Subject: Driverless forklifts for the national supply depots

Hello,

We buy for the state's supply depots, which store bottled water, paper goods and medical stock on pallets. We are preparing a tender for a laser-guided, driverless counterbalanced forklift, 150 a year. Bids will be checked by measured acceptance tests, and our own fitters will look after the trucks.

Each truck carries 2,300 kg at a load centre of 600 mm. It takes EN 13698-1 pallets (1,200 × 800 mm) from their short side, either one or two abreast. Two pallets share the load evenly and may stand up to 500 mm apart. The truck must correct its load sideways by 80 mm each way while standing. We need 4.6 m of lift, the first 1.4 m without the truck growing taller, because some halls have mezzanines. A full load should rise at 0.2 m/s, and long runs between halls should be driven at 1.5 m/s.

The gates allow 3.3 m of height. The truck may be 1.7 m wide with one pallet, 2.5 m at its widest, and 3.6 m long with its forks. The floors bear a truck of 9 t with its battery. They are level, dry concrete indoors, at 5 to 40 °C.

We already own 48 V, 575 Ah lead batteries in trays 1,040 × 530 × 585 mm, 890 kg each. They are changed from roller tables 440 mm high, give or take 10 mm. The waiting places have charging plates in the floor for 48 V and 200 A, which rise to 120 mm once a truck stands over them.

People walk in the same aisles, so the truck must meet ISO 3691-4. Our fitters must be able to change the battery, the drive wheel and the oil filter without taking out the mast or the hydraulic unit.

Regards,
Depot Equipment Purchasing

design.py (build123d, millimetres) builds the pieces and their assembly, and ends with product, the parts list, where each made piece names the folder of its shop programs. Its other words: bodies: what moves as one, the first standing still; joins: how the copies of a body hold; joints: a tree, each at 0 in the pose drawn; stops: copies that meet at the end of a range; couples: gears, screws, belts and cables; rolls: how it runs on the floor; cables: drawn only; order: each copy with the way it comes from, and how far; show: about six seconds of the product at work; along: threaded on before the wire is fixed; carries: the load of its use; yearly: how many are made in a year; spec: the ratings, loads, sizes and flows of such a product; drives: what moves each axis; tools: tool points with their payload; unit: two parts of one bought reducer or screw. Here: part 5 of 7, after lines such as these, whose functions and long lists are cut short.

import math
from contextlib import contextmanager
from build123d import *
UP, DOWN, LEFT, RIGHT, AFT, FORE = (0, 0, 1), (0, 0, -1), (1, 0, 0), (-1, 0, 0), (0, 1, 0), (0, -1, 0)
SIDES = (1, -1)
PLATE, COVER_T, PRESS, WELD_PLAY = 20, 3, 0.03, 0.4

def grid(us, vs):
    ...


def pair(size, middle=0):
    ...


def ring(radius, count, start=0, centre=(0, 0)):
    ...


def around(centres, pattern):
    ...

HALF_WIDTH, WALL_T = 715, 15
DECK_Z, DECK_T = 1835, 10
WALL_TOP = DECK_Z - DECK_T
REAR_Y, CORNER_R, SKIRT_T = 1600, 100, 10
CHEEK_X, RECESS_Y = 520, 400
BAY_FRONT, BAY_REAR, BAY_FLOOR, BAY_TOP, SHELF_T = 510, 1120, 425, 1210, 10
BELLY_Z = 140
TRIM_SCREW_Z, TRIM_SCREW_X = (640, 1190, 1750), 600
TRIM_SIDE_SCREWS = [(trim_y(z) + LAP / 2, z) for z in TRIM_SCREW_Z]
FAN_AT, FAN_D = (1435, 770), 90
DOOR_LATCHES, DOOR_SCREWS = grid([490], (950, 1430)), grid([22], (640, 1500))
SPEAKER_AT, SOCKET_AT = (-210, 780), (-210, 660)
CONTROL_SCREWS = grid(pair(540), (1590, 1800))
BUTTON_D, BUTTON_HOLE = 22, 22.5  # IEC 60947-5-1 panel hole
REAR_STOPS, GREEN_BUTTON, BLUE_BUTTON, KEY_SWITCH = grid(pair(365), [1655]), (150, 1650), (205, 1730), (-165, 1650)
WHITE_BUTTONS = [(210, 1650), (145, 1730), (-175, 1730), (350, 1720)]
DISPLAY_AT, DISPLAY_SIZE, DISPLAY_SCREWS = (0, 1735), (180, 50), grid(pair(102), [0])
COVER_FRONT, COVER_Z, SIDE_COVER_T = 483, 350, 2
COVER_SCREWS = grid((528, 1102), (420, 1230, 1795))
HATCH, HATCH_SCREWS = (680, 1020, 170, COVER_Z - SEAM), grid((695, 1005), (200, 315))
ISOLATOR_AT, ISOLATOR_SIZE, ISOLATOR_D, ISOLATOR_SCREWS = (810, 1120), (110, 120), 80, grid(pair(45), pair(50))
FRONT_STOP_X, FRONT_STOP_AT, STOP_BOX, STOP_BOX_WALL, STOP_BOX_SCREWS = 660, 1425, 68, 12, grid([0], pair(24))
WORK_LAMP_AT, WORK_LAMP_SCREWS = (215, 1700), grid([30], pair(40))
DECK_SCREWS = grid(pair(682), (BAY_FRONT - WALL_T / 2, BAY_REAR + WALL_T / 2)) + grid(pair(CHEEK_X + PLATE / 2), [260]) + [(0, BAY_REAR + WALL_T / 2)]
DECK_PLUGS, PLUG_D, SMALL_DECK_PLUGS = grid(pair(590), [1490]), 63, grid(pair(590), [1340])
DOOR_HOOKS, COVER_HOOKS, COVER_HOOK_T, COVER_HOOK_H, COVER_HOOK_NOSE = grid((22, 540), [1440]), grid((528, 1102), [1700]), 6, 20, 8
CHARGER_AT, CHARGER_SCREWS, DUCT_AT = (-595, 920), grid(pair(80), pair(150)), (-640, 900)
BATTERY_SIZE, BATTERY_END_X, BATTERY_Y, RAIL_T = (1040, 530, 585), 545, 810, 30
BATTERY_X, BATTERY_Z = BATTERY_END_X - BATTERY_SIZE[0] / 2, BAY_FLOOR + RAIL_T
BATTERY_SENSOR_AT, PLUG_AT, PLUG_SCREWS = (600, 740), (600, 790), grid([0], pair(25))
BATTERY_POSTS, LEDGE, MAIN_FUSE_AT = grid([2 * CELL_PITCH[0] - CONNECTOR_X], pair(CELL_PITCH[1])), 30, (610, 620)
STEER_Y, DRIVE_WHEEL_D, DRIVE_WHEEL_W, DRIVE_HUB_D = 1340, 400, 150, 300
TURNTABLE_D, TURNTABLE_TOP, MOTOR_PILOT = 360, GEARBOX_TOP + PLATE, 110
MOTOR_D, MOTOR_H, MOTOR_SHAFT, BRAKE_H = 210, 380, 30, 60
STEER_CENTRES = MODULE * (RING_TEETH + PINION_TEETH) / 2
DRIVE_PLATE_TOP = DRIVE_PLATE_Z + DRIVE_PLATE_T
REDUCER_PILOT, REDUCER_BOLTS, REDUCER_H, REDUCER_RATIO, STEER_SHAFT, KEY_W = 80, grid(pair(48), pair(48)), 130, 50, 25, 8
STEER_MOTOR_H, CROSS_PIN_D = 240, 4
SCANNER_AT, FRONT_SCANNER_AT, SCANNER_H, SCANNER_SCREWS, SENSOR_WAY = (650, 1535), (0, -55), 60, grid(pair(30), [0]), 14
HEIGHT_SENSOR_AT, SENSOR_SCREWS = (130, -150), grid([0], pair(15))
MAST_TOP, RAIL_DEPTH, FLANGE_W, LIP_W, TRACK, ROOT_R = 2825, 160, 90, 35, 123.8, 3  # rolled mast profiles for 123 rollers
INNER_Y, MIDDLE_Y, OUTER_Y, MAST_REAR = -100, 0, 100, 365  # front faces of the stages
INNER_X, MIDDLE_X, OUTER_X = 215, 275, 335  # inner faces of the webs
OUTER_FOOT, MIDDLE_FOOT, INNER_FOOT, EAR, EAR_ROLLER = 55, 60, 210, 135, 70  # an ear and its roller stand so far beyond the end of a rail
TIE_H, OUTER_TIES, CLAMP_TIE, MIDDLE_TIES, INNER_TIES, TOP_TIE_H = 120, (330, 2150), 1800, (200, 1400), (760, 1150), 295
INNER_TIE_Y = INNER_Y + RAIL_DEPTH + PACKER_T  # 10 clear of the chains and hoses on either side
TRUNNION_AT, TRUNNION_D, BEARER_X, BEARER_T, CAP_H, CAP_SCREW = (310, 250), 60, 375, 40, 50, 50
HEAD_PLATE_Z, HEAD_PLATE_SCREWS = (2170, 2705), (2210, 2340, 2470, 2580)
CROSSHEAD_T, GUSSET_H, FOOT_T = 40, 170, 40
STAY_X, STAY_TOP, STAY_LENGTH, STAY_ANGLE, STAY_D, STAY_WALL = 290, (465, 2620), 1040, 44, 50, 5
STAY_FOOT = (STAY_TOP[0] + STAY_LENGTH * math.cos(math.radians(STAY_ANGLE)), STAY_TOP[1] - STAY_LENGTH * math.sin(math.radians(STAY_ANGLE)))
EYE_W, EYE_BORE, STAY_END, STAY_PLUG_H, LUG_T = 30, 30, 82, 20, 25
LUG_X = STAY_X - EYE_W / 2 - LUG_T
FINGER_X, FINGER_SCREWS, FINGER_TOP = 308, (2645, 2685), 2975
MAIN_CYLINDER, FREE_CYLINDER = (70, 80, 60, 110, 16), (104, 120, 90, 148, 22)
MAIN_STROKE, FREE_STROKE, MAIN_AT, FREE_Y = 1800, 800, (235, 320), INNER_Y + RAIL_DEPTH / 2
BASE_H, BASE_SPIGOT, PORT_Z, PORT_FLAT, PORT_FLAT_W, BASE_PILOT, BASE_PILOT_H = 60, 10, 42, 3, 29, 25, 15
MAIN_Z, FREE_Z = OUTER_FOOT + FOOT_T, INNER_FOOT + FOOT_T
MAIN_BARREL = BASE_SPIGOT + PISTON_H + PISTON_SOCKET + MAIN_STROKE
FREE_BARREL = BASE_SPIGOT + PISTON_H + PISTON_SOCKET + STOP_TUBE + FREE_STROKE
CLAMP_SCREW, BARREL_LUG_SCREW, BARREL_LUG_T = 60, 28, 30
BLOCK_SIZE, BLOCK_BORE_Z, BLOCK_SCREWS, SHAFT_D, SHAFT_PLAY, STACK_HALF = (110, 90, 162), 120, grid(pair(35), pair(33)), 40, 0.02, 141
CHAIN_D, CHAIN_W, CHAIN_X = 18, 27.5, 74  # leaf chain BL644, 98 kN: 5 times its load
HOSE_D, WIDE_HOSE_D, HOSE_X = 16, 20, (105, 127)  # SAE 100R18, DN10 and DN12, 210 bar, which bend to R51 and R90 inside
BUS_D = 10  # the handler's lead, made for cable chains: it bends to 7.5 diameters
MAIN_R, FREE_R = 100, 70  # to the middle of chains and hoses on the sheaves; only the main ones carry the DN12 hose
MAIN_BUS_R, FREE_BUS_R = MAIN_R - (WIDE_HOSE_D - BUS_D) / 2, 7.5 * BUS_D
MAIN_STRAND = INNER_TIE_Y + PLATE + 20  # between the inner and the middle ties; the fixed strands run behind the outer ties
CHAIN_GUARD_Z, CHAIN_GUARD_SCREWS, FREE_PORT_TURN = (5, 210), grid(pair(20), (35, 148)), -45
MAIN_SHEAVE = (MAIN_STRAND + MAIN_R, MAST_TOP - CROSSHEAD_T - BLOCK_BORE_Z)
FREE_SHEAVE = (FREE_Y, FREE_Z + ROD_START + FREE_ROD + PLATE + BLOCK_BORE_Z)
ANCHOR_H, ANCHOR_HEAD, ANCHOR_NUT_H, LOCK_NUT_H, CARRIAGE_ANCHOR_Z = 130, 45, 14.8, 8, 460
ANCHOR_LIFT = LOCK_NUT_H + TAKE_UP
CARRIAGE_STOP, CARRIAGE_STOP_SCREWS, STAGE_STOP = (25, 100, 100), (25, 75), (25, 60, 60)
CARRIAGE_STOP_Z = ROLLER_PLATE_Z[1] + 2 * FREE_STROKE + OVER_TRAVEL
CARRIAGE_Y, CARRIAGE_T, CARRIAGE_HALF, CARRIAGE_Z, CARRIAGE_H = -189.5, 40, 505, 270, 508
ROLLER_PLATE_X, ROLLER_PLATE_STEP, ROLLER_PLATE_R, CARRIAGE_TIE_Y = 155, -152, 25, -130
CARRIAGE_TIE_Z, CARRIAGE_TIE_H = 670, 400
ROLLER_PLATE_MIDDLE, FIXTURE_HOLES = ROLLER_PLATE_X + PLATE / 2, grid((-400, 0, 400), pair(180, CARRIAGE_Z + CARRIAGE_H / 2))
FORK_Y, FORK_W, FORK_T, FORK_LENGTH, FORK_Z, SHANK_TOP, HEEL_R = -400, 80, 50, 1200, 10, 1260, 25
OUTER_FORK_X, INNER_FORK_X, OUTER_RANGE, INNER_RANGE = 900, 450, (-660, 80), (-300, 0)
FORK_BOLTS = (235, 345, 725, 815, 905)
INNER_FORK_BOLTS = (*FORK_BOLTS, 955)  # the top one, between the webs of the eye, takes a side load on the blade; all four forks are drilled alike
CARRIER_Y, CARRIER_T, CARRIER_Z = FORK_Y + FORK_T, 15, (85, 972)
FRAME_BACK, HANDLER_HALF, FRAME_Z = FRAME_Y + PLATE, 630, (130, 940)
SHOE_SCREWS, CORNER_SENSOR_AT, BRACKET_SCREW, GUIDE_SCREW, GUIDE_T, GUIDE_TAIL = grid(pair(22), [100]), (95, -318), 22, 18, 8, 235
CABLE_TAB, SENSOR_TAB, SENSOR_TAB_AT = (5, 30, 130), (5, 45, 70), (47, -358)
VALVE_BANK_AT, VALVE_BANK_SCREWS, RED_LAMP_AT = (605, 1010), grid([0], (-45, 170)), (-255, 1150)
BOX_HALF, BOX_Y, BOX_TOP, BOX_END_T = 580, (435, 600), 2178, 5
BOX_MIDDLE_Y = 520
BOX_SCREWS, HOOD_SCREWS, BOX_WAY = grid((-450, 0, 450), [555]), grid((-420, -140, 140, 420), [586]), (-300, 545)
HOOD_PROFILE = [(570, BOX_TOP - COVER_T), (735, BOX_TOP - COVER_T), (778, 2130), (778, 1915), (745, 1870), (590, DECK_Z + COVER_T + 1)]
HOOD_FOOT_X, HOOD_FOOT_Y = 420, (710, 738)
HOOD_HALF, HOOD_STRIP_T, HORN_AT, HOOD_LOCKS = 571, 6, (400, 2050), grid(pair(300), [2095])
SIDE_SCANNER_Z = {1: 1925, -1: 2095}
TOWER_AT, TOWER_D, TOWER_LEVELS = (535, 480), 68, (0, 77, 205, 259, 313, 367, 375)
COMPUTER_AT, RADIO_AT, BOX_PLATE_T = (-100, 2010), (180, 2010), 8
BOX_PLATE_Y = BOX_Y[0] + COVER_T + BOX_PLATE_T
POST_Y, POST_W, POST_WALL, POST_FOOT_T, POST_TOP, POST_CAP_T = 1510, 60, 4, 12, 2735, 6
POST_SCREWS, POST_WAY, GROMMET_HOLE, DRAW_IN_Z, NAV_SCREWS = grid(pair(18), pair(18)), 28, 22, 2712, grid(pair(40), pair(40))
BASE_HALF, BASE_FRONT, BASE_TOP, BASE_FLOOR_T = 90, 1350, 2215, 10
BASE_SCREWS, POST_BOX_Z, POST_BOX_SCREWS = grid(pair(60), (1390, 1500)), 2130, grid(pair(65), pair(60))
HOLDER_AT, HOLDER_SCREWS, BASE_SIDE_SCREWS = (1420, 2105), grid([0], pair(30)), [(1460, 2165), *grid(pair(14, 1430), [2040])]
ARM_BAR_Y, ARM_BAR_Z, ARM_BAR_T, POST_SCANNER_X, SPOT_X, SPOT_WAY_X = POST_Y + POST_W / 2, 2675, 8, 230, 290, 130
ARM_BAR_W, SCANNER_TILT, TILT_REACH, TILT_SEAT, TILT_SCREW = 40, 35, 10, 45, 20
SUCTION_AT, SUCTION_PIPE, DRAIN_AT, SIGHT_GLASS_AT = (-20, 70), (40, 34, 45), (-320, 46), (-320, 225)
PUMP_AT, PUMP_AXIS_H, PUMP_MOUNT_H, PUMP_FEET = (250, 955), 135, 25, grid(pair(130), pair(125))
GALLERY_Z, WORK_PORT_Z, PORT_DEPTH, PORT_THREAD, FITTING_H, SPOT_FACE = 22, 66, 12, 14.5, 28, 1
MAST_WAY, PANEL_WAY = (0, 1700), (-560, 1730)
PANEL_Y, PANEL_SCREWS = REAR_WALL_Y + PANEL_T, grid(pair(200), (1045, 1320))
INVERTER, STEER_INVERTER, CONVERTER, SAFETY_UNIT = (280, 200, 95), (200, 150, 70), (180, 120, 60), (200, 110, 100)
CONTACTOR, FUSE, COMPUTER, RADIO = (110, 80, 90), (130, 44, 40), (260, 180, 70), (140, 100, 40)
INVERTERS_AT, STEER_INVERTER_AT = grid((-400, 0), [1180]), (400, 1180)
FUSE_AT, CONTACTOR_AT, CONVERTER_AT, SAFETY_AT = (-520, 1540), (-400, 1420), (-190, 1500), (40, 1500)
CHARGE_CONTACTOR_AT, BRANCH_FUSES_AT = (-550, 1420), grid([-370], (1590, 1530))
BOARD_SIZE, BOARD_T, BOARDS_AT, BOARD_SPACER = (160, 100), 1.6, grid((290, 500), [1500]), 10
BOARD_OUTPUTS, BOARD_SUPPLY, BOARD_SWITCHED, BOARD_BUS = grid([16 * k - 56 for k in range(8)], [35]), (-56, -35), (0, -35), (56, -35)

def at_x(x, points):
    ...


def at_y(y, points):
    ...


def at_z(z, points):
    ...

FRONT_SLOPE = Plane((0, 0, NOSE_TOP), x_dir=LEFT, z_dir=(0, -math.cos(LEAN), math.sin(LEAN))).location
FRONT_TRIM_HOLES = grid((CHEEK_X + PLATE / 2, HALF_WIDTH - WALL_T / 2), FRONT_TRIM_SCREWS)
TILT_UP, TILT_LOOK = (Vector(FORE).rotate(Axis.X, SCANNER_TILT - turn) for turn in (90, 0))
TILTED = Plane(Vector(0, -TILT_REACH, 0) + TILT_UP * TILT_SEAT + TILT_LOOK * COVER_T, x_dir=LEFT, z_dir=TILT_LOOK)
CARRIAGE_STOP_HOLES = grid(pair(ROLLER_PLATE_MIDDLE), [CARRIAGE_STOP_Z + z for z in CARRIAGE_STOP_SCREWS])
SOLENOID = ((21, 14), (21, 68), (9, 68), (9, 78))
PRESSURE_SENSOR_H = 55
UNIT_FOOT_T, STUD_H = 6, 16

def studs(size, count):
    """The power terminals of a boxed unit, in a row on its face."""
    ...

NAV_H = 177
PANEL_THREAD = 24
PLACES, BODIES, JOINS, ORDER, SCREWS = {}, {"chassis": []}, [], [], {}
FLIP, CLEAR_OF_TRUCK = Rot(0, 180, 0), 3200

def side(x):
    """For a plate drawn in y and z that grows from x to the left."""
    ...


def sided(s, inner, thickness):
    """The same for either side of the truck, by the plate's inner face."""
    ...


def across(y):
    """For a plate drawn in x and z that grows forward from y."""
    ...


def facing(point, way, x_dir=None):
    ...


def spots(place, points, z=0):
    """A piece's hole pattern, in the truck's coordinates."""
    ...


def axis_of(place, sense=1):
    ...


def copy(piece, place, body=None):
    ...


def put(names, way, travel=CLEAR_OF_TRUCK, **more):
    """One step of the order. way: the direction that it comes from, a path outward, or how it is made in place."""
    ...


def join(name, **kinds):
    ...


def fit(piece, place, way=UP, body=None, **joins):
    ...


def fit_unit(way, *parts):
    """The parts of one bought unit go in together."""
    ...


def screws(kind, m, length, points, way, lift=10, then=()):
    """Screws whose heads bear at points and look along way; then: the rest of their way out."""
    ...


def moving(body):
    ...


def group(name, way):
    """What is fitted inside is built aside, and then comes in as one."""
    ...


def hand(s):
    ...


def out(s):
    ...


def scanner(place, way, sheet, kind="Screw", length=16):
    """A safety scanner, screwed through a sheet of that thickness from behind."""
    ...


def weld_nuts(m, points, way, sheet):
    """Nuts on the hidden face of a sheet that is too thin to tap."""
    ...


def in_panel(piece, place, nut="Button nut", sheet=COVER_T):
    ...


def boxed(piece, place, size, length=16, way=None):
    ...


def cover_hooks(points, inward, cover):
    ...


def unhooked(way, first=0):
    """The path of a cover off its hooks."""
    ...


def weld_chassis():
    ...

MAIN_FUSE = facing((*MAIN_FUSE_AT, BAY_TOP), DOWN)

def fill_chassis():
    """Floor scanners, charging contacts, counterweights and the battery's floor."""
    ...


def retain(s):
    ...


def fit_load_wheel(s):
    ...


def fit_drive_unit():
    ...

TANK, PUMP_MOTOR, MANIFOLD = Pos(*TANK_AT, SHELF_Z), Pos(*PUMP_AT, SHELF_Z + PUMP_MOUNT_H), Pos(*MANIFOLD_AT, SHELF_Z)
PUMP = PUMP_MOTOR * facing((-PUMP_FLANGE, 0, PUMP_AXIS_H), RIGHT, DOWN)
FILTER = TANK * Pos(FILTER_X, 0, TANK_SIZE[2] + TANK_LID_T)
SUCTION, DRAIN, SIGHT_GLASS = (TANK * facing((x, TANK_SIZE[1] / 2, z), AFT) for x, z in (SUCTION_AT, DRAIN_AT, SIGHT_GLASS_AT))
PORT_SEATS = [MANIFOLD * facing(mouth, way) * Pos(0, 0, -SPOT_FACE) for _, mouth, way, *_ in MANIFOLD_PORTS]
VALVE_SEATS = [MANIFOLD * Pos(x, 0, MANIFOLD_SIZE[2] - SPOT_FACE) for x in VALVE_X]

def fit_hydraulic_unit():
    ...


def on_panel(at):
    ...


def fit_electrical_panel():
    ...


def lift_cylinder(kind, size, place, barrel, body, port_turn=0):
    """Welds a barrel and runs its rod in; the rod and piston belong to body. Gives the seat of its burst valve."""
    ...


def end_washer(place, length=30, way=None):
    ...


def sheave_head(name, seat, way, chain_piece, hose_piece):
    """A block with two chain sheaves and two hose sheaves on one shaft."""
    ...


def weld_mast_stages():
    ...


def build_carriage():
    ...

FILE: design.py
def fit_mast():
    with group("mast", UP):
        weld_mast_stages()
        with moving("carriage"), group("carriage", UP):
            build_carriage()
        with moving("inner stage"):
            with group("free-lift cylinder", UP):
                port = lift_cylinder("Free-lift", FREE_CYLINDER, Pos(0, FREE_Y, FREE_Z) * Rot(0, 0, 180), FREE_BARREL, "free-lift ram", FREE_PORT_TURN)
            fit("Free-lift burst valve", port, [axis_of(port, 25), (0, 0, 280), (0, 600, 0)])
            end_washer(facing((0, FREE_Y, INNER_FOOT), DOWN), 60)
            screws("Screw", 12, 40, at_y(INNER_TIE_Y + PLATE, grid(pair(BARREL_LUG_SCREW), [INNER_TIES[1] + TIE_H / 2])), AFT)
        with moving("free-lift ram"):
            seat = Pos(0, FREE_Y, FREE_SHEAVE[1] - BLOCK_BORE_Z)
            fit("Rod cap", seat * Pos(0, 0, -PLATE))
            screws("Countersunk screw", 12, 40, spots(seat, [(0, 0)]), UP)
            sheave_head("free-lift", seat, UP, "Chain sheave", "Hose sheave")
            fit("Chain guard", seat, FORE)
            screws("Button screw", 6, 12, [tuple((seat * Pos(x, -BLOCK_SIZE[1] / 2 - COVER_T, z)).position) for x, z in CHAIN_GUARD_SCREWS], FORE)
        with moving("inner stage"):
            for x in pair(ROLLER_PLATE_MIDDLE):
                fit("Carriage stop", Pos(x, INNER_TIE_Y - CARRIAGE_STOP[1] / 2, CARRIAGE_STOP_Z), FORE)
            screws("Screw", 12, 120, at_y(INNER_TIE_Y - CARRIAGE_STOP[1], CARRIAGE_STOP_HOLES), FORE)
        with moving("middle stage"):
            sheave_head("main", Pos(0, MAIN_SHEAVE[0], MAST_TOP - CROSSHEAD_T) * Rot(180, 0, 0), AFT, "Main chain sheave", "Main hose sheave")
        for s in SIDES:
            x, y = s * MAIN_AT[0], MAIN_AT[1]
            with group(f"{hand(s)} main cylinder", AFT):
                port = lift_cylinder("Main", MAIN_CYLINDER, Pos(x, y, MAIN_Z) * Rot(0, 0, 90 + 90 * s), MAIN_BARREL, "middle stage")
                fit("Burst valve", port, axis_of(port))
            screws("Countersunk screw", 12, 60, [(x, y, OUTER_FOOT)], DOWN)
            with moving("middle stage"):
                screws("Screw", 12, 60, [(x, y, MAST_TOP)], UP)
            fit("Cylinder clamp", Pos(x, y, CLAMP_TIE + (TIE_H - PLATE) / 2), AFT)
            screws("Screw", 10, 60, [(u, y + 5, CLAMP_TIE + TIE_H / 2) for u in pair(CLAMP_SCREW, x)], AFT)
        rear = MAST_REAR + PLATE
        with group("head plate", AFT):
            plate = fit("Head plate", across(rear))
            for s in SIDES:
                fit("Head lug", sided(s, LUG_X, LUG_T), AFT, weld=plate)
        screws("Screw", 10, 40, at_y(rear, grid(pair(OUTER_X + PLATE / 2), HEAD_PLATE_SCREWS)), AFT)
        for s in SIDES:
            fit("Mast finger", Pos(s * FINGER_X, 0, 0) * (across(rear + 5) if s > 0 else across(rear) * FLIP), AFT)
            screws("Screw", 6, 20, at_y(rear + 5, grid([s * FINGER_X], FINGER_SCREWS)), AFT)
            sensor = facing((s * (FINGER_X - 42.5), rear + 5, FINGER_TOP - 10), AFT, out(s))
            fit("Mast sensor", sensor, AFT)
            screws("Screw", 4, 25, spots(sensor, grid(pair(7.5), [0]), 20), AFT)
    for s in SIDES:
        fit("Bearer cap", sided(s, BEARER_X, BEARER_T) * Pos(*TRUNNION_AT))
        screws("Screw", 16, 80, [(s * (BEARER_X + BEARER_T / 2), y, TRUNNION_AT[1] + CAP_H) for y in pair(CAP_SCREW, TRUNNION_AT[0])], UP)
        lamp = facing((s * CHEEK_X, *WORK_LAMP_AT), out(-s))
        fit("Work lamp", lamp)
        screws("Screw", 6, 20, spots(lamp, WORK_LAMP_SCREWS, 6), out(-s))


def in_box(at):
    return facing((at[0], BOX_PLATE_Y, at[1]), AFT, RIGHT)


def on_arm(s):
    return Pos(s * POST_SCANNER_X, ARM_BAR_Y, ARM_BAR_Z - ARM_BAR_W / 2)

def fit_deck():
    with group("deck", [(0, 0, 130), (0, 2000, 0)]):
        fit("Deck", Pos(0, 0, WALL_TOP))
        for at in DECK_PLUGS:
            in_panel("Deck plug", Pos(*at, DECK_Z), "Deck plug nut", DECK_T)
        for at in SMALL_DECK_PLUGS:
            in_panel("Small deck plug", Pos(*at, DECK_Z), sheet=DECK_T)
        with group("deck box", UP):
            shell = fit("Deck box", Location())
            fit("Box plate", across(BOX_PLATE_Y), AFT, weld=shell)
            for s in SIDES:
                fit(f"{hand(s).title()} box end", sided(s, BOX_HALF - BOX_END_T, BOX_END_T), AFT, weld=shell)
            for s in SIDES:
                scanner(facing((s * BOX_HALF, BOX_MIDDLE_Y, SIDE_SCANNER_Z[s]), out(s)), out(s), BOX_END_T)
                foot = Pos(s * TOWER_AT[0], TOWER_AT[1], BOX_TOP)
                fit_unit(UP, *((f"Tower {tier}", foot * Pos(0, 0, z)) for tier, z in zip(("foot", "base", "amber lamp", "green lamp", "red lamp", "cap"), TOWER_LEVELS)))
                fit("Button nut", foot * Pos(0, 0, -COVER_T) * FLIP, DOWN)
            boxed("Vehicle computer", in_box(COMPUTER_AT), COMPUTER, 12)
            boxed("Radio", in_box(RADIO_AT), RADIO, 12)
        screws("Screw", 6, 12, at_z(DECK_Z + COVER_T, BOX_SCREWS), UP)
        with group("hood", AFT):
            hood = fit("Hood", Location())
            fit("Hood strip", Pos(0, 0, BOX_TOP - 2 * COVER_T - HOOD_STRIP_T), FORE, weld=hood)
            for s in SIDES:
                fit("Hood end", sided(s, HOOD_HALF, COVER_T), out(s), weld=hood)
                fit("Hood foot", sided(s, HOOD_FOOT_X, COVER_HOOK_T), DOWN, weld=hood)
            for piece, (x, z) in zip(("Horn", "Antenna", "Antenna"), [HORN_AT, *HOOD_LOCKS]):
                in_panel(piece, facing((x, HOOD_PROFILE[2][0], z), AFT))
        screws("Button screw", 5, 12, at_z(BOX_TOP, HOOD_SCREWS), UP)
        foot = Pos(0, POST_Y, DECK_Z)
        with group("post base", UP):
            floor = fit("Post base floor", foot)
            shell = fit("Post base shell", foot, weld=floor)
            front = fit("Post base front", across(BASE_FRONT + COVER_T), FORE, weld=[floor, shell])
            box, holder = facing((0, BASE_FRONT, POST_BOX_Z), FORE), facing((-BASE_HALF, *HOLDER_AT), RIGHT, FORE)
            weld_nuts(5, spots(box, POST_BOX_SCREWS, -COVER_T), AFT, front)
            weld_nuts(5, spots(holder, HOLDER_SCREWS, -COVER_T), LEFT, shell)
            weld_nuts(5, at_x(BASE_HALF - COVER_T, BASE_SIDE_SCREWS), RIGHT, shell)
            fit("Post base lid", Pos(0, POST_Y, BASE_TOP - COVER_T), weld=[shell, front])
            fit("Post box", box, FORE)
            screws("Screw", 5, 16, spots(box, POST_BOX_SCREWS, 6), FORE)
            fit("Pendant holder", holder, RIGHT)
            screws("Screw", 5, 12, spots(holder, HOLDER_SCREWS, 4), RIGHT)
            screws("Button screw", 5, 12, at_x(BASE_HALF, BASE_SIDE_SCREWS), LEFT)
        screws("Screw", 8, 20, at_z(WALL_TOP, BASE_SCREWS), DOWN)
        with group("post", UP):
            post = fit("Post", foot * Pos(0, 0, POST_FOOT_T), weld=fit("Post foot", foot))
            fit("Post cap", Pos(0, POST_Y, POST_TOP), weld=post)
            back = ARM_BAR_Y + ARM_BAR_T
            fit("Post arm", across(back) * Pos(0, ARM_BAR_Z), AFT, weld=post)
            for way, z in ((LEFT, ARM_BAR_Z), (RIGHT, ARM_BAR_Z), (FORE, POST_BOX_Z), (FORE, DRAW_IN_Z)):
                fit("Grommet", facing((0, POST_Y, z), way) * Pos(0, 0, POST_W / 2), way, snap=post)
            head = Pos(0, POST_Y, POST_TOP + POST_CAP_T)
            fit_unit(UP, ("Navigation scanner", head), ("Beacon", head * Pos(0, 0, NAV_H)))
            screws("Screw", 5, 16, spots(head, NAV_SCREWS, -POST_CAP_T), DOWN)
            for s in SIDES:
                with group(f"{hand(s)} post scanner", FORE):
                    fit("Scanner bracket", on_arm(s))
                    scanner(on_arm(s) * TILTED.location, tuple(TILT_LOOK), COVER_T, length=12)
                screws("Screw", 4, 12, spots(on_arm(s), grid(pair(TILT_SCREW), [ARM_BAR_T / 2]), -COVER_T), DOWN)
                fit("Spot lamp", facing((s * SPOT_X, back, ARM_BAR_Z), AFT), AFT)
                screws("Screw", 8, 20, [(s * SPOT_X, ARM_BAR_Y, ARM_BAR_Z)], FORE)
        screws("Screw", 6, 20, at_z(WALL_TOP, around([(0, POST_Y)], POST_SCREWS)), DOWN)
    screws("Countersunk screw", 8, 25, at_z(DECK_Z, DECK_SCREWS), UP)


def fit_stay(s):
    slope = math.radians(STAY_ANGLE)
    top = facing((s * STAY_X, *STAY_TOP), (0, math.cos(slope), -math.sin(slope)))
    with group(f"{hand(s)} stay", UP):
        shell = fit("Stay tube", top * Pos(0, 0, STAY_END + STAY_PLUG_H))
        ends = (top, top * Pos(0, 0, STAY_LENGTH) * FLIP)
        for end in ends:
            fit("Stay plug", end * Pos(0, 0, STAY_END), axis_of(end, -1), weld=shell)
        for end in ends:
            with group(f"stay eye {len(PLACES.get('Stay eye', [])) + 1}", axis_of(end, -1)):
                fit("Stay eye", end)
                fit("Stay nut", end * Pos(0, 0, STAY_END - 12), axis_of(end))
    for at in (STAY_TOP, STAY_FOOT):
        fit("Stay pin", facing((s * (STAY_X + EYE_W / 2), *at), out(-s)), out(s))
        end_washer(facing((s * LUG_X, *at), out(-s)), way=UP)


def fit_forks():
    for s in SIDES:
        for kind, x, bolts in (("inner", s * INNER_FORK_X, INNER_FORK_BOLTS), ("outer", s * OUTER_FORK_X, FORK_BOLTS)):
            with moving(f"{hand(s)} {kind} fork"):
                fit("Fork", Pos(x, FORK_Y, FORK_Z), FORE)
                screws("Countersunk screw", 12, 65, at_y(FORK_Y, grid([x], bolts)), FORE)
        with moving(f"{hand(s)} outer fork"):
            handed = lambda thickness: Location() if s > 0 else Pos(0, 0, thickness) * FLIP
            with group(f"{hand(s)} cable guide", UP):
                guide = fit("Cable guide", Pos(x, FORK_Y, SHANK_TOP) * handed(GUIDE_T))
                fit("Cable tab", Pos(x + s * (FORK_W / 2 + 3.5), CARRIER_Y - 16, SHANK_TOP - CABLE_TAB[2]), DOWN, weld=guide)
            screws("Screw", 6, 20, [(u, CARRIER_Y - 18, SHANK_TOP + GUIDE_T) for u in pair(GUIDE_SCREW, x)], UP)
            with group(f"{hand(s)} corner sensor", DOWN):
                bracket = fit("Sensor bracket", Pos(x, 0, CARRIER_Z[0] - 5) * handed(5))
                fit("Sensor tab", Pos(x + s * SENSOR_TAB_AT[0], SENSOR_TAB_AT[1], CARRIER_Z[0]), weld=bracket)
                sensor = facing((x + s * CORNER_SENSOR_AT[0], CORNER_SENSOR_AT[1], CARRIER_Z[0] - 5), DOWN)
                fit("Distance sensor", sensor, DOWN)
                screws("Screw", 4, 12, spots(sensor, SENSOR_SCREWS, -5), UP)
            screws("Screw", 6, 16, [(u, CARRIER_Y + CARRIER_T / 2, CARRIER_Z[0] - 5) for u in pair(BRACKET_SCREW, x)], DOWN)


def on_rear(at):
    return facing((at[0], REAR_Y + COVER_T, at[1]), AFT, RIGHT)


ISOLATOR = facing((-HALF_WIDTH, *ISOLATOR_AT), RIGHT)


def fit_front_trim(s):
    forward = axis_of(FRONT_SLOPE)
    with group(f"{hand(s)} front trim", forward):
        fit(f"{hand(s).title()} front trim", Location())
        box = FRONT_SLOPE * Pos(s * FRONT_STOP_X, FRONT_STOP_AT, COVER_T) * Rot(0, 0, 90 - 90 * s)
        fit("Stop box", box, forward)
        screws("Screw", 4, 12, spots(box, STOP_BOX_SCREWS, -COVER_T), axis_of(box, -1))
        fit("Stop button", box * facing((STOP_BOX / 2, 0, STOP_BOX / 2), LEFT), out(s))
    screws("Button screw", 6, 12, spots(FRONT_SLOPE, [(s * x, v) for x, v in FRONT_TRIM_HOLES], COVER_T), forward)


def close_up():
    """The battery, and the covers with their buttons."""
    tray = Pos(BATTERY_X, BATTERY_Y, BATTERY_Z)
    battery, *_ = fit_unit(LEFT, ("Battery tray", tray), ("Battery cells", tray), ("Battery monitor", facing((BATTERY_END_X, BATTERY_Y - 30, BATTERY_Z + 265), LEFT)))
    join(battery, rests=["Battery rail-1", "Battery rail-2"])
    retain(1)
    outside = HALF_WIDTH + COVER_T
    for s in SIDES:
        with group(f"{hand(s)} corner trim", (s * 0.7071, 0.7071, 0)):
            fit(f"{hand(s).title()} corner trim", Location())
            in_panel("Fan", facing((s * outside, *FAN_AT), out(s)), "Fan nut")
        screws("Button screw", 6, 12, at_x(s * outside, TRIM_SIDE_SCREWS), out(s))
        with group(f"{hand(s)} door", unhooked(AFT, COVER_T + 2)):
            cover_hooks([(s * x, REAR_Y, z) for x, z in DOOR_HOOKS], FORE, fit(f"{hand(s).title()} door", across(REAR_Y + COVER_T)))
            if s < 0:
                in_panel("Speaker", on_rear(SPEAKER_AT), "Fan nut")
                in_panel("Pendant socket", on_rear(SOCKET_AT))
        screws("Button screw", 6, 12, [(s * x, REAR_Y + COVER_T, z) for x, z in DOOR_SCREWS + grid([TRIM_SCREW_X], TRIM_SCREW_Z)], AFT)
        put([copy("Door latch", on_rear((s * x, z))) for x, z in DOOR_LATCHES], AFT)
    with group("control panel", AFT):
        weld_nuts(4, spots(on_rear(DISPLAY_AT), DISPLAY_SCREWS, -COVER_T), FORE, fit("Control panel", across(REAR_Y + COVER_T)))
        for piece, places in (("Stop button", REAR_STOPS), ("White button", WHITE_BUTTONS), ("Green button", [GREEN_BUTTON]), ("Blue button", [BLUE_BUTTON]), ("Key switch", [KEY_SWITCH])):
            for at in places:
                in_panel(piece, on_rear(at))
        fit("Display", on_rear(DISPLAY_AT), AFT)
        screws("Button screw", 4, 12, spots(on_rear(DISPLAY_AT), DISPLAY_SCREWS, 5), AFT)
    screws("Button screw", 6, 12, at_y(REAR_Y + COVER_T, CONTROL_SCREWS), AFT)
    fit("Isolator", ISOLATOR, RIGHT)
    screws("Button screw", 5, 16, spots(ISOLATOR, ISOLATOR_SCREWS, 6), RIGHT)
    with group("right cover", unhooked(RIGHT)):
        cover_hooks(at_x(-HALF_WIDTH, COVER_HOOKS), LEFT, fit("Right cover", side(-HALF_WIDTH - SIDE_COVER_T)))
    fit("Hatch", side(-outside), RIGHT)
    screws("Button screw", 6, 12, at_x(-HALF_WIDTH - SIDE_COVER_T, COVER_SCREWS) + at_x(-outside, HATCH_SCREWS), RIGHT)


weld_chassis()
fill_chassis()
for s in SIDES:
    fit_load_wheel(s)
    fit_front_trim(s)
fit_drive_unit()
fit_hydraulic_unit()
fit_electrical_panel()
fit_mast()
fit_deck()
for s in SIDES:
    fit_stay(s)
fit_forks()
close_up()


# ---------------------------------------------------------------- Chains, hoses and cables

BEND, HOSE_BENDS = 3.4, {HOSE_D: 59, WIDE_HOSE_D: 100}  # radius of a bend, in diameters; those of the DN10 and DN12 hoses, in mm to their middle
TRUNK_D, POWER_D, PHASE_D, FEED_D, SIGNAL_D = 22, 16, 12, 8, 5
WORK_HOSE_D, PRESSURE_D, RETURN_D, SUCTION_D = 8, 24, 28, 46  # 48 L/min run at 4 m/s in DN16, 2.8 in DN19 and 0.9 in DN34
CABLES = []


def run(body, d, *corners):
    """The way of a line along one body, its corners rounded."""
    points = [Vector(c) for c in corners]
    ways = [(b - a).normalized() for a, b in zip(points, points[1:])]
    marks = [(points[0], ways[0])]
    for corner, before, after in zip(points[1:], ways, ways[1:]):
        reach = HOSE_BENDS.get(d, BEND * d) * math.tan(math.radians(before.get_angle(after)) / 2)
        marks += [(corner - before * reach, before), (corner + after * reach, after)]
    return [[body, [round(v, 1) for v in p], [round(v, 3) for v in way]] for p, way in marks + [(points[-1], ways[-1])]]


def over(body, x, sheave, r):
    """Up the rear of a sheave and down its front."""
    y, z = sheave
    return [[body, [x, y + r, z], UP], [body, [x, y, z + r], FORE], [body, [x, y - r, z], DOWN]]


def line(d, *runs, finish="black rubber"):
    CABLES.append({"d": d, "finish": finish, "through": [mark for marks in runs for mark in marks]})


def lead(d, *corners, body="chassis", finish="black rubber"):
    line(d, run(body, d, *corners), finish=finish)


def at(place, x=0, y=0, z=0):
    return tuple((place * Pos(x, y, z)).position)


def moved(point, x=None, y=None, z=None):
    return tuple(old if new is None else new for old, new in zip(point, (x, y, z)))


def link(d, a, b, y, finish="black rubber"):
    """A loop between two terminals on the electrical panel."""
    lead(d, a, moved(a, y=y), moved(b, y=y), b, finish=finish)


def posts(centre, size, count):
    """The stud terminals of a unit on the panel, from right to left: minus, plus, then the phases."""
    return sorted(spots(on_panel(centre), studs(size, count), size[2] + STUD_H))


def safety_sockets(z):
    for y in (PANEL_Y + 20, PANEL_Y + 50, PANEL_Y + 80):
        yield from ((SAFETY_AT[0] + 12 * k - 72, y, z) for k in range(13))


RED = "red rubber"
PUMP_INVERTER, TRACTION_INVERTER = (posts(centre, INVERTER, 5) for centre in INVERTERS_AT)
STEERING_INVERTER, CONVERTER_POSTS = posts(STEER_INVERTER_AT, STEER_INVERTER, 5), posts(CONVERTER_AT, CONVERTER, 4)
FUSE_POSTS, CONTACTOR_POSTS = posts(FUSE_AT, FUSE, 2), posts(CONTACTOR_AT, CONTACTOR, 2)
CHARGE_POSTS = posts(CHARGE_CONTACTOR_AT, CONTACTOR, 2)
CONVERTER_FUSE, STEERING_FUSE = (posts(centre, FUSE, 2) for centre in BRANCH_FUSES_AT)
UPPER_SOCKETS, LOWER_SOCKETS = (safety_sockets(z) for z in pair(SAFETY_UNIT[1] / 2, SAFETY_AT[1]))
FAN_OUTPUTS, VALVE_OUTPUTS, LAMP_OUTPUTS = (iter(spots(on_panel(centre), outputs, BOARD_SPACER + BOARD_T))
                                            for centre, outputs in ((BOARDS_AT[0], BOARD_OUTPUTS[:4]), (BOARDS_AT[0], BOARD_OUTPUTS[4:]), (BOARDS_AT[1], BOARD_OUTPUTS)))
RECESS_LANE, BAY_LANE, PANEL_LANE, SIGNAL_Z, HOSE_Z = 450, 1085, 1290, 1750, MAST_WAY[1] + 20
BANK_INNER, BANK_OUTER = pair(-40, VALVE_BANK_AT[0])


def from_safety(z=SIGNAL_Z):
    """From the safety controller forward through the rear bulkhead."""
    socket = next(UPPER_SOCKETS)
    return socket, moved(socket, z=z), moved(socket, y=BAY_LANE, z=z)


def from_board(outputs):
    """From an output board forward through the rear bulkhead."""
    socket = next(outputs)
    lane = moved(socket, x=110 + (socket[0] - 230) / 4.5, y=PANEL_LANE, z=SIGNAL_Z + 15)
    return socket, moved(socket, y=PANEL_LANE), lane, moved(lane, y=BAY_LANE)


def to_mast(x, z=SIGNAL_Z - 5):
    """On through the front bulkhead."""
    return (x, BAY_FRONT + 60, z), (x, RECESS_LANE, z)


def lay_power():
    plug_x, plug_y, plug_z = PLUG_AT[0] - 80, PLUG_AT[1] + 42, BAY_TOP - 55
    for (x, y), s, finish in zip(BATTERY_POSTS, SIDES, (RED, "black rubber")):
        post, pin = (BATTERY_X + x, BATTERY_Y + y, BATTERY_Z + BATTERY_SIZE[2] + 19), (plug_x, PLUG_AT[1] + s * 22, plug_z)
        lead(TRUNK_D, post, moved(post, z=plug_z), moved(pin, x=plug_x - 60), pin, finish=finish)
    fused, unfused = sorted(spots(MAIN_FUSE, studs(FUSE, 2), FUSE[2] + STUD_H / 2))
    live, switched = sorted(at(ISOLATOR, x, 0, -70 - STUD_H) for x in pair(22))
    lead(TRUNK_D, moved(unfused, y=PLUG_AT[1] - 42), moved(unfused, y=unfused[1] + 8), finish=RED)
    lead(TRUNK_D, moved(fused, x=fused[0] - 8), moved(fused, x=-280), moved(live, x=-480), live, finish=RED)
    lead(TRUNK_D, switched, moved(switched, x=-545), (-545, 945, 1120), (-620, 1060, 1120), (-620, 1060, PANEL_WAY[1]), (-620, 1335, PANEL_WAY[1]), moved(CONTACTOR_POSTS[0], y=1335), CONTACTOR_POSTS[0], finish=RED)
    lead(TRUNK_D, (640, plug_y, 1150), (640, 1080, 1150), (-400, 1080, 1080), (-660, 1030, 1080), (-660, 1030, 1560), (-580, 1030, PANEL_WAY[1]), (-580, 1360, PANEL_WAY[1]), moved(PUMP_INVERTER[0], y=1360), PUMP_INVERTER[0])
    fore, aft = ((DUCT_AT[0] - 22, y, BELLY_Z) for y in pair(-10, DUCT_AT[1]))
    lead(POWER_D, fore, moved(fore, z=880), moved(fore, y=935, z=1050), moved(fore, y=935, z=1765), (-620, 1080, 1765), (-620, 1400, 1765), moved(CHARGE_POSTS[0], y=1400), CHARGE_POSTS[0], finish=RED)
    link(POWER_D, CHARGE_POSTS[1], FUSE_POSTS[0], 1370, RED)
    lead(POWER_D, aft, moved(aft, z=980), (-540, 1000, 1100), (600, 1000, 1100), (600, 890, 1165), (600, plug_y, 1165))
    link(POWER_D, FUSE_POSTS[1], CONTACTOR_POSTS[0], 1315, RED)
    link(POWER_D, CONTACTOR_POSTS[1], PUMP_INVERTER[1], 1320, RED)
    link(POWER_D, CONTACTOR_POSTS[1], TRACTION_INVERTER[1], 1400, RED)
    link(POWER_D, PUMP_INVERTER[0], TRACTION_INVERTER[0], 1450)
    link(FEED_D, TRACTION_INVERTER[0], STEERING_INVERTER[0], 1480)
    link(FEED_D, CONTACTOR_POSTS[1], STEERING_FUSE[0], 1285, RED)
    link(FEED_D, STEERING_FUSE[1], STEERING_INVERTER[1], 1500, RED)
    link(FEED_D, PUMP_INVERTER[0], CONVERTER_POSTS[0], 1420)
    link(FEED_D, CONTACTOR_POSTS[0], CONVERTER_FUSE[0], 1285, RED)
    link(FEED_D, CONVERTER_FUSE[1], CONVERTER_POSTS[1], 1275, RED)
    for post, x, y, finish in zip(CONVERTER_POSTS[2:], pair(20, SAFETY_AT[0]), (1300, 1280), ("black rubber", RED)):
        link(FEED_D, post, (x, PANEL_Y + SAFETY_UNIT[2], SAFETY_AT[1]), y, finish)


def on_drive_unit(d, start, x, y, *end):
    """A lead that hangs beside the steering axis, where it twists."""
    top = TURNTABLE_TOP + MOTOR_H
    line(d, run("chassis", d, *start, (x, STEER_Y + y, top + 275)), run("steering", d, (x, STEER_Y + y, top + 195), (x, STEER_Y + y, top + 145), *end))


def lay_motors():
    top = TURNTABLE_TOP + MOTOR_H
    for k in range(3):
        post, box = PUMP_INVERTER[2 + k], at(PUMP_MOTOR, 70 + 30 * k, 0, PUMP_AXIS_H + 140)
        lane = (-165 + 20 * k, 1360, 1700)
        lead(POWER_D, post, moved(post, y=1360), lane, moved(lane, y=1030 + 25 * k), moved(box, z=1680), box)
        post, x = TRACTION_INVERTER[2 + k], 14 * (k - 1)
        bend = (x, STEER_Y + 14 * (k - 1), post[2] + 80)
        on_drive_unit(PHASE_D, (post, moved(post, y=1420), (x, 1440, bend[2] + 20), moved(bend, y=STEER_Y, z=bend[2] + 20)), x, 0, (x, STEER_Y - 92, top + 145), (x, STEER_Y - 92, top + 35))
        post, plug = STEERING_INVERTER[2 + k], (-STEER_CENTRES + 12 * (k - 1), STEER_Y + 15, DRIVE_PLATE_TOP + REDUCER_H + STEER_MOTOR_H + 18)
        lead(FEED_D, post, moved(post, y=1540 + 12 * k), moved(plug, y=1540 + 12 * k, z=980), moved(plug, z=980), plug)
    below = INVERTERS_AT[0][1] - INVERTER[1] / 2
    socket = next(LOWER_SOCKETS)
    on_drive_unit(SIGNAL_D, (socket, moved(socket, z=1400), (-30, STEER_Y + 14, 1400)), -30, 14, (-55, STEER_Y + 20, top + 110), (-55, STEER_Y + 20, top + BRAKE_H))
    socket = (INVERTERS_AT[1][0] + 90, PANEL_Y + 60, below)
    on_drive_unit(SIGNAL_D, (socket, moved(socket, z=below - 40), (90, STEER_Y + 14, below - 40), (90, STEER_Y + 14, 1160), (30, STEER_Y + 14, 1160)), 30, 14, (15, STEER_Y + 14, top + 125), (15, STEER_Y + 14, top + BRAKE_H + 38))
    socket = (STEER_INVERTER_AT[0], PANEL_Y + 40, STEER_INVERTER_AT[1] - STEER_INVERTER[1] / 2)
    lead(SIGNAL_D, socket, moved(socket, z=950), (STEER_CENTRES, STEER_Y, 800), (STEER_CENTRES, STEER_Y, DRIVE_PLATE_TOP + 105))
    socket, box = (INVERTERS_AT[0][0] + 100, PANEL_Y + 60, below + INVERTER[1]), at(PUMP_MOTOR, 100, 30, PUMP_AXIS_H + 140)
    lead(SIGNAL_D, socket, moved(socket, z=1600), (-188, socket[1], 1720), (-188, BAY_LANE + 15, 1720), moved(box, y=BAY_LANE, z=1620), moved(box, z=1620), box)  # pump encoder
    for k, ((x, z), size) in enumerate(((INVERTERS_AT[0], INVERTER), (INVERTERS_AT[1], INVERTER), (STEER_INVERTER_AT, STEER_INVERTER))):
        socket, end = next(LOWER_SOCKETS), (x + 50, PANEL_Y + 35, z + size[1] / 2)
        lead(SIGNAL_D, socket, moved(socket, z=1340 + 10 * k), moved(end, z=1340 + 10 * k), end)  # bus and safe torque off
    socket, coil = next(LOWER_SOCKETS), (CONTACTOR_AT[0] + CONTACTOR[0] / 2 - 17, PANEL_Y + 45, CONTACTOR_AT[1] - 10)
    lead(SIGNAL_D, socket, moved(socket, z=coil[2]), moved(coil, x=coil[0] + 60), coil)
    socket, coil = next(LOWER_SOCKETS), (CHARGE_CONTACTOR_AT[0], PANEL_Y + 20, CHARGE_CONTACTOR_AT[1] - CONTACTOR[1] / 2)
    lead(SIGNAL_D, socket, moved(socket, z=coil[2] - 30), moved(coil, z=coil[2] - 30), coil)

def lay_signals():
    for s in SIDES:
        lead(SIGNAL_D, *from_safety(), *to_mast(s * 215, 1700), (s * 420, RECESS_Y + 30, MAST_WAY[1]), (s * 600, RECESS_Y + 30, MAST_WAY[1]),
             at(FRONT_SLOPE, s * FRONT_STOP_X, FRONT_STOP_AT, -60), at(FRONT_SLOPE, s * FRONT_STOP_X, FRONT_STOP_AT, 10),
             at(FRONT_SLOPE, s * (FRONT_STOP_X + 18), FRONT_STOP_AT, COVER_T + (STOP_BOX - BUTTON_D) / 2))
        lamp = (s * (CHEEK_X - 30), WORK_LAMP_AT[0] + 15, WORK_LAMP_AT[1])
        lead(SIGNAL_D, *from_board(LAMP_OUTPUTS), *to_mast(s * 230, 1710), moved(lamp, y=RECESS_Y - 10), lamp)
        sensor = (s * (FINGER_X - 26.5), MAST_REAR + PLATE + 15, FINGER_TOP - 10)
        lead(SIGNAL_D, *from_safety(), *to_mast(s * 215), (s * 325, RECESS_Y - 6, SIGNAL_Z - 5), (s * 325, RECESS_Y - 6, MAST_TOP), moved(sensor, x=s * 325), sensor)
        socket, foot = next(LOWER_SOCKETS), (s * SCANNER_AT[0], SCANNER_AT[1], BELLY_Z)
        lead(SIGNAL_D, socket, moved(socket, z=1385), (socket[0], 1560, 1385), moved(foot, z=1385), foot)
        socket, fan = next(FAN_OUTPUTS), (s * (HALF_WIDTH + COVER_T - PANEL_THREAD), *FAN_AT)
        lead(SIGNAL_D, socket, moved(socket, y=1570), (s * 620, 1570, 1360), moved(fan, x=s * 620), fan)
    scanner, sensor = (0, FRONT_SCANNER_AT[1] + 50, 95), (HEIGHT_SENSOR_AT[0] - 28, HEIGHT_SENSOR_AT[1], 75)
    lead(SIGNAL_D, *from_safety(), *to_mast(0), (0, RECESS_LANE, MAIN_Z + 15), (0, 100, MAIN_Z + 15), moved(scanner, y=50), scanner)
    lead(SIGNAL_D, *from_safety(), *to_mast(20), (20, RECESS_LANE, MAIN_Z + 15), (65, 60, MAIN_Z + 15), moved(sensor, x=65), sensor)
    sensor = (BATTERY_SENSOR_AT[0], BAY_FRONT + 11, BATTERY_SENSOR_AT[1] + 22)
    lead(SIGNAL_D, *from_safety(), (-665, 900, 1790), (-665, 900, 1185), (-600, sensor[1], 1185), moved(sensor, z=1185), sensor)
    for seat in VALVE_SEATS[1:]:
        coil = at(seat, z=SOLENOID[-1][1])
        lead(SIGNAL_D, *from_board(VALVE_OUTPUTS), moved(coil, z=1600), coil)
    sensor = at(PORT_SEATS[2], z=PRESSURE_SENSOR_H)
    lead(SIGNAL_D, *from_safety(), moved(sensor, x=-605, z=1560), moved(sensor, x=-605), sensor)

    # Deck box
    computer_z = COMPUTER_AT[1] - COMPUTER[1] / 2
    ends = [(FEED_D, from_safety(), [(COMPUTER_AT[0], 475, computer_z - 45), (COMPUTER_AT[0], 475, computer_z)]),
            (SIGNAL_D, from_board(LAMP_OUTPUTS), [(HORN_AT[0], 680, HORN_AT[1]), (HORN_AT[0], HOOD_PROFILE[2][0] - PANEL_THREAD, HORN_AT[1])])]
    for s in SIDES:
        ends.append((SIGNAL_D, from_safety(), [(s * 480, BOX_MIDDLE_Y, SIDE_SCANNER_Z[s]), (s * BOX_HALF, BOX_MIDDLE_Y, SIDE_SCANNER_Z[s])]))
    left, right = ((s * TOWER_AT[0], TOWER_AT[1], BOX_TOP - PANEL_THREAD) for s in SIDES)
    for y in (-6, 0, 6):  # a lead for each colour; one more joins the towers
        ends.append((SIGNAL_D, from_board(LAMP_OUTPUTS), [(-450, 560 + y, 2000), moved(right, y=right[1] + y, z=2060), moved(right, y=right[1] + y)]))
    lead(SIGNAL_D, moved(right, x=right[0] + 6), moved(right, x=right[0] + 6, z=2125), moved(left, z=2125), left)
    for (d, start, end), (x, y) in zip(ends, ring(15, len(ends), centre=BOX_WAY)):
        lead(d, *start, (x, y, 1780), (x, y, computer_z - 45), *end)
    radio_y, radio_top = BOX_PLATE_Y + 22, RADIO_AT[1] + RADIO[1] / 2
    lead(SIGNAL_D, (COMPUTER_AT[0] + COMPUTER[0] / 2 - 17, radio_y, RADIO_AT[1]), (RADIO_AT[0] - RADIO[0] / 2 + 17, radio_y, RADIO_AT[1]))
    for (x, z), u in zip(HOOD_LOCKS, pair(30, RADIO_AT[0])):
        lead(SIGNAL_D, (u, radio_y, radio_top), (u, radio_y, z), (x, 660, z), (x, HOOD_PROFILE[2][0] - PANEL_THREAD, z))

    # Post
    def up_post(socket, x, y):
        lane = PANEL_LANE + 130 + 4 * (x + y)
        first = [moved(socket, z=1680)] if socket[2] > BOARDS_AT[0][1] + BOARD_SIZE[1] / 2 else [moved(socket, y=lane)]
        return socket, *first, (x, POST_Y + y, 1700), (x, POST_Y + y, DECK_Z + 100)

    lead(FEED_D, *up_post(next(UPPER_SOCKETS), 0, 0)[:-1], (0, POST_Y, POST_TOP + POST_CAP_T))
    lead(SIGNAL_D, *up_post(next(UPPER_SOCKETS), 0, -9)[:-1], (0, POST_Y - 9, POST_BOX_Z), (0, BASE_FRONT, POST_BOX_Z))
    for s in SIDES:
        socket, behind = (at(on_arm(s) * TILTED.location, z=z) for z in (0, -25))
        lead(SIGNAL_D, *up_post(next(UPPER_SOCKETS), s * 7, -4)[:-1], (s * 7, POST_Y - 4, ARM_BAR_Z), (s * 70, POST_Y - 4, ARM_BAR_Z), moved(behind, x=s * SPOT_WAY_X), behind, socket)
        lamp = (s * (SPOT_X - 42), ARM_BAR_Y + 35, ARM_BAR_Z)
        lead(SIGNAL_D, *up_post(next(LAMP_OUTPUTS), s * 7, 4)[:-1], (s * 7, POST_Y + 4, ARM_BAR_Z), (s * SPOT_WAY_X, POST_Y + 4, ARM_BAR_Z), moved(lamp, x=s * SPOT_WAY_X), lamp)

    # Rear panel and doors
    inside = REAR_Y + COVER_T - PANEL_THREAD
    for x, z in (*REAR_STOPS, *WHITE_BUTTONS, GREEN_BUTTON, BLUE_BUTTON, KEY_SWITCH):
        socket = next(UPPER_SOCKETS)
        lead(SIGNAL_D, socket, moved(socket, z=1610), (x, 1500, z), (x, inside, z))
    socket, display = next(UPPER_SOCKETS), (DISPLAY_AT[0] + 50, REAR_Y + COVER_T - 35, DISPLAY_AT[1])
    lead(SIGNAL_D, socket, moved(socket, z=1610), moved(display, y=1500), display)
    socket = next(LOWER_SOCKETS)
    lead(SIGNAL_D, socket, moved(socket, z=1370), (-180, 1525, 1370), (SOCKET_AT[0] + 30, 1525, SOCKET_AT[1] + 60), (SOCKET_AT[0], 1525, SOCKET_AT[1]), (SOCKET_AT[0], inside, SOCKET_AT[1]))
    socket = next(FAN_OUTPUTS)
    lead(SIGNAL_D, socket, moved(socket, y=1520), (SPEAKER_AT[0], 1520, 1300), (SPEAKER_AT[0], 1520, SPEAKER_AT[1]), (SPEAKER_AT[0], inside, SPEAKER_AT[1]))
    for k, centre in enumerate(BOARDS_AT):
        for d, on_board, y, rise in ((FEED_D, BOARD_SUPPLY, 1300, 20), (FEED_D, BOARD_SWITCHED, 1325, 40), (SIGNAL_D, BOARD_BUS, 1275, 0)):
            end = at(on_panel(centre), *on_board, BOARD_SPACER + BOARD_T)
            link(d, (SAFETY_AT[0] + 50 + 20 * k, PANEL_Y + SAFETY_UNIT[2], end[2] + rise), end, y + 12 * k)


def up_the_mast(d, x, r, *start):
    """From the front bulkhead over the main sheave and down to the inner stage."""
    rear = (x, MAIN_SHEAVE[0] + r, HOSE_Z)
    return run("chassis", d, *start, moved(rear, y=BAY_FRONT + 90), rear, moved(rear, z=OUTER_TIES[1])), over("middle stage", x, MAIN_SHEAVE, r)


def to_handler(x, bank_z, *start, d=HOSE_D, main_r=MAIN_R, free_r=FREE_R):
    """On over the free-lift sheave to the carriage, and in a loop to the valve bank."""
    down, rear, front, rise = MAIN_SHEAVE[0] - main_r, FREE_Y + free_r, FREE_Y - free_r, (x - math.copysign(95, x), CARRIAGE_TIE_Y - 15)
    turn, under_tie = MAIN_STRAND - 120, CARRIAGE_TIE_Z - 80
    line(d, *up_the_mast(d, x, main_r, *start),
         run("inner stage", d, (x, down, 700), (x, down, 520), (x, turn, 520), (x, turn, 640), (x, rear, 730), (x, rear, INNER_TIES[1])),
         over("free-lift ram", x, FREE_SHEAVE, free_r),
         run("carriage", d, (x, front, 850), (x, front, 800), (x, front - 12, under_tie), (rise[0], CARRIAGE_Y + 10, under_tie), (*rise, 800), (*rise, bank_z - 70)),
         run("carriage", d, (rise[0] + 120, rise[1] - 25, bank_z + 50), (rise[0] + 130, rise[1] - 25, bank_z + 50))[:1],
         run("handler", d, (BANK_INNER - 30, FRAME_BACK + 45, bank_z), (BANK_INNER, FRAME_BACK + 45, bank_z)))


def lay_chains():
    pin = ANCHOR_LIFT + ANCHOR_HEAD
    for x in pair(CHAIN_X):
        for fixed, z0, pusher, sheave, r, lifted, z1 in (("chassis", OUTER_TIES[1], "middle stage", MAIN_SHEAVE, MAIN_R, "inner stage", FREE_Z),
                                                         ("inner stage", INNER_TIES[1], "free-lift ram", FREE_SHEAVE, FREE_R, "carriage", CARRIAGE_ANCHOR_Z)):
            line(CHAIN_D, [[fixed, [x, sheave[0] + r, z0 + pin], UP]], over(pusher, x, sheave, r), [[lifted, [x, sheave[0] - r, z1 + pin], DOWN]], finish="blackened steel")


def lay_hoses():
    feed, drain, _, _, right, left, free, handler = (at(seat, z=FITTING_H) for seat in PORT_SEATS)
    tank, inlet, outlet = at(SUCTION, z=SUCTION_PIPE[2] - 5), at(PUMP, z=152), at(PUMP, -70, 0, 80)
    line(SUCTION_D, [["chassis", list(tank), AFT], ["chassis", list(inlet), LEFT]])
    lead(PRESSURE_D, outlet, moved(outlet, z=1560), moved(feed, x=-185, z=1560), moved(feed, x=-185), feed)
    filter_aft, filter_fore = (at(FILTER, 0, y, 40) for y in pair(58))
    lead(RETURN_D, drain, moved(drain, y=835), moved(filter_aft, y=835), filter_aft)
    rising = lambda start, z, y=880: (start, moved(start, y=y), moved(start, y=y, z=z))
    for s, start in zip(SIDES, (left, right)):
        port = (s * (MAIN_AT[0] - MAIN_CYLINDER[1] / 2 + PORT_FLAT - FITTING_H), MAIN_AT[1], MAIN_Z + PORT_Z)
        lane, z = s * 175, HOSE_Z - 25 * s
        lead(HOSE_D, *rising(start, z), (lane, 640, z), (lane, RECESS_LANE - 20, z), (lane, RECESS_LANE - 20, 300), (s * 110, RECESS_LANE, port[2]), moved(port, x=s * 110), port)
    base = Pos(0, FREE_Y, FREE_Z + PORT_Z) * Rot(0, 0, 180 + FREE_PORT_TURN)  # its port looks at the hanging hose
    port, below = (at(base, FREE_CYLINDER[1] / 2 - PORT_FLAT + FITTING_H + straight) for straight in (0, HOSE_BENDS[WIDE_HOSE_D] + 5))
    line(WIDE_HOSE_D, *up_the_mast(WIDE_HOSE_D, -HOSE_X[1], MAIN_R, *rising(free, HOSE_Z, 850)), run("inner stage", WIDE_HOSE_D, (-HOSE_X[1], MAIN_STRAND, 700), (-HOSE_X[1], MAIN_STRAND, 650), below, port))
    to_handler(-HOSE_X[0], 1195, *rising(handler, HOSE_Z))
    to_handler(HOSE_X[0], 1160, filter_fore, moved(filter_fore, y=540), (-330, 540, 1610), (-60, 560, 1655), (HOSE_X[0], 720, 1655))
    to_handler(HOSE_X[1], 1125, *from_safety(HOSE_Z), d=BUS_D, main_r=MAIN_BUS_R, free_r=FREE_BUS_R)  # 24 V on 2.5 mm2, and the bus
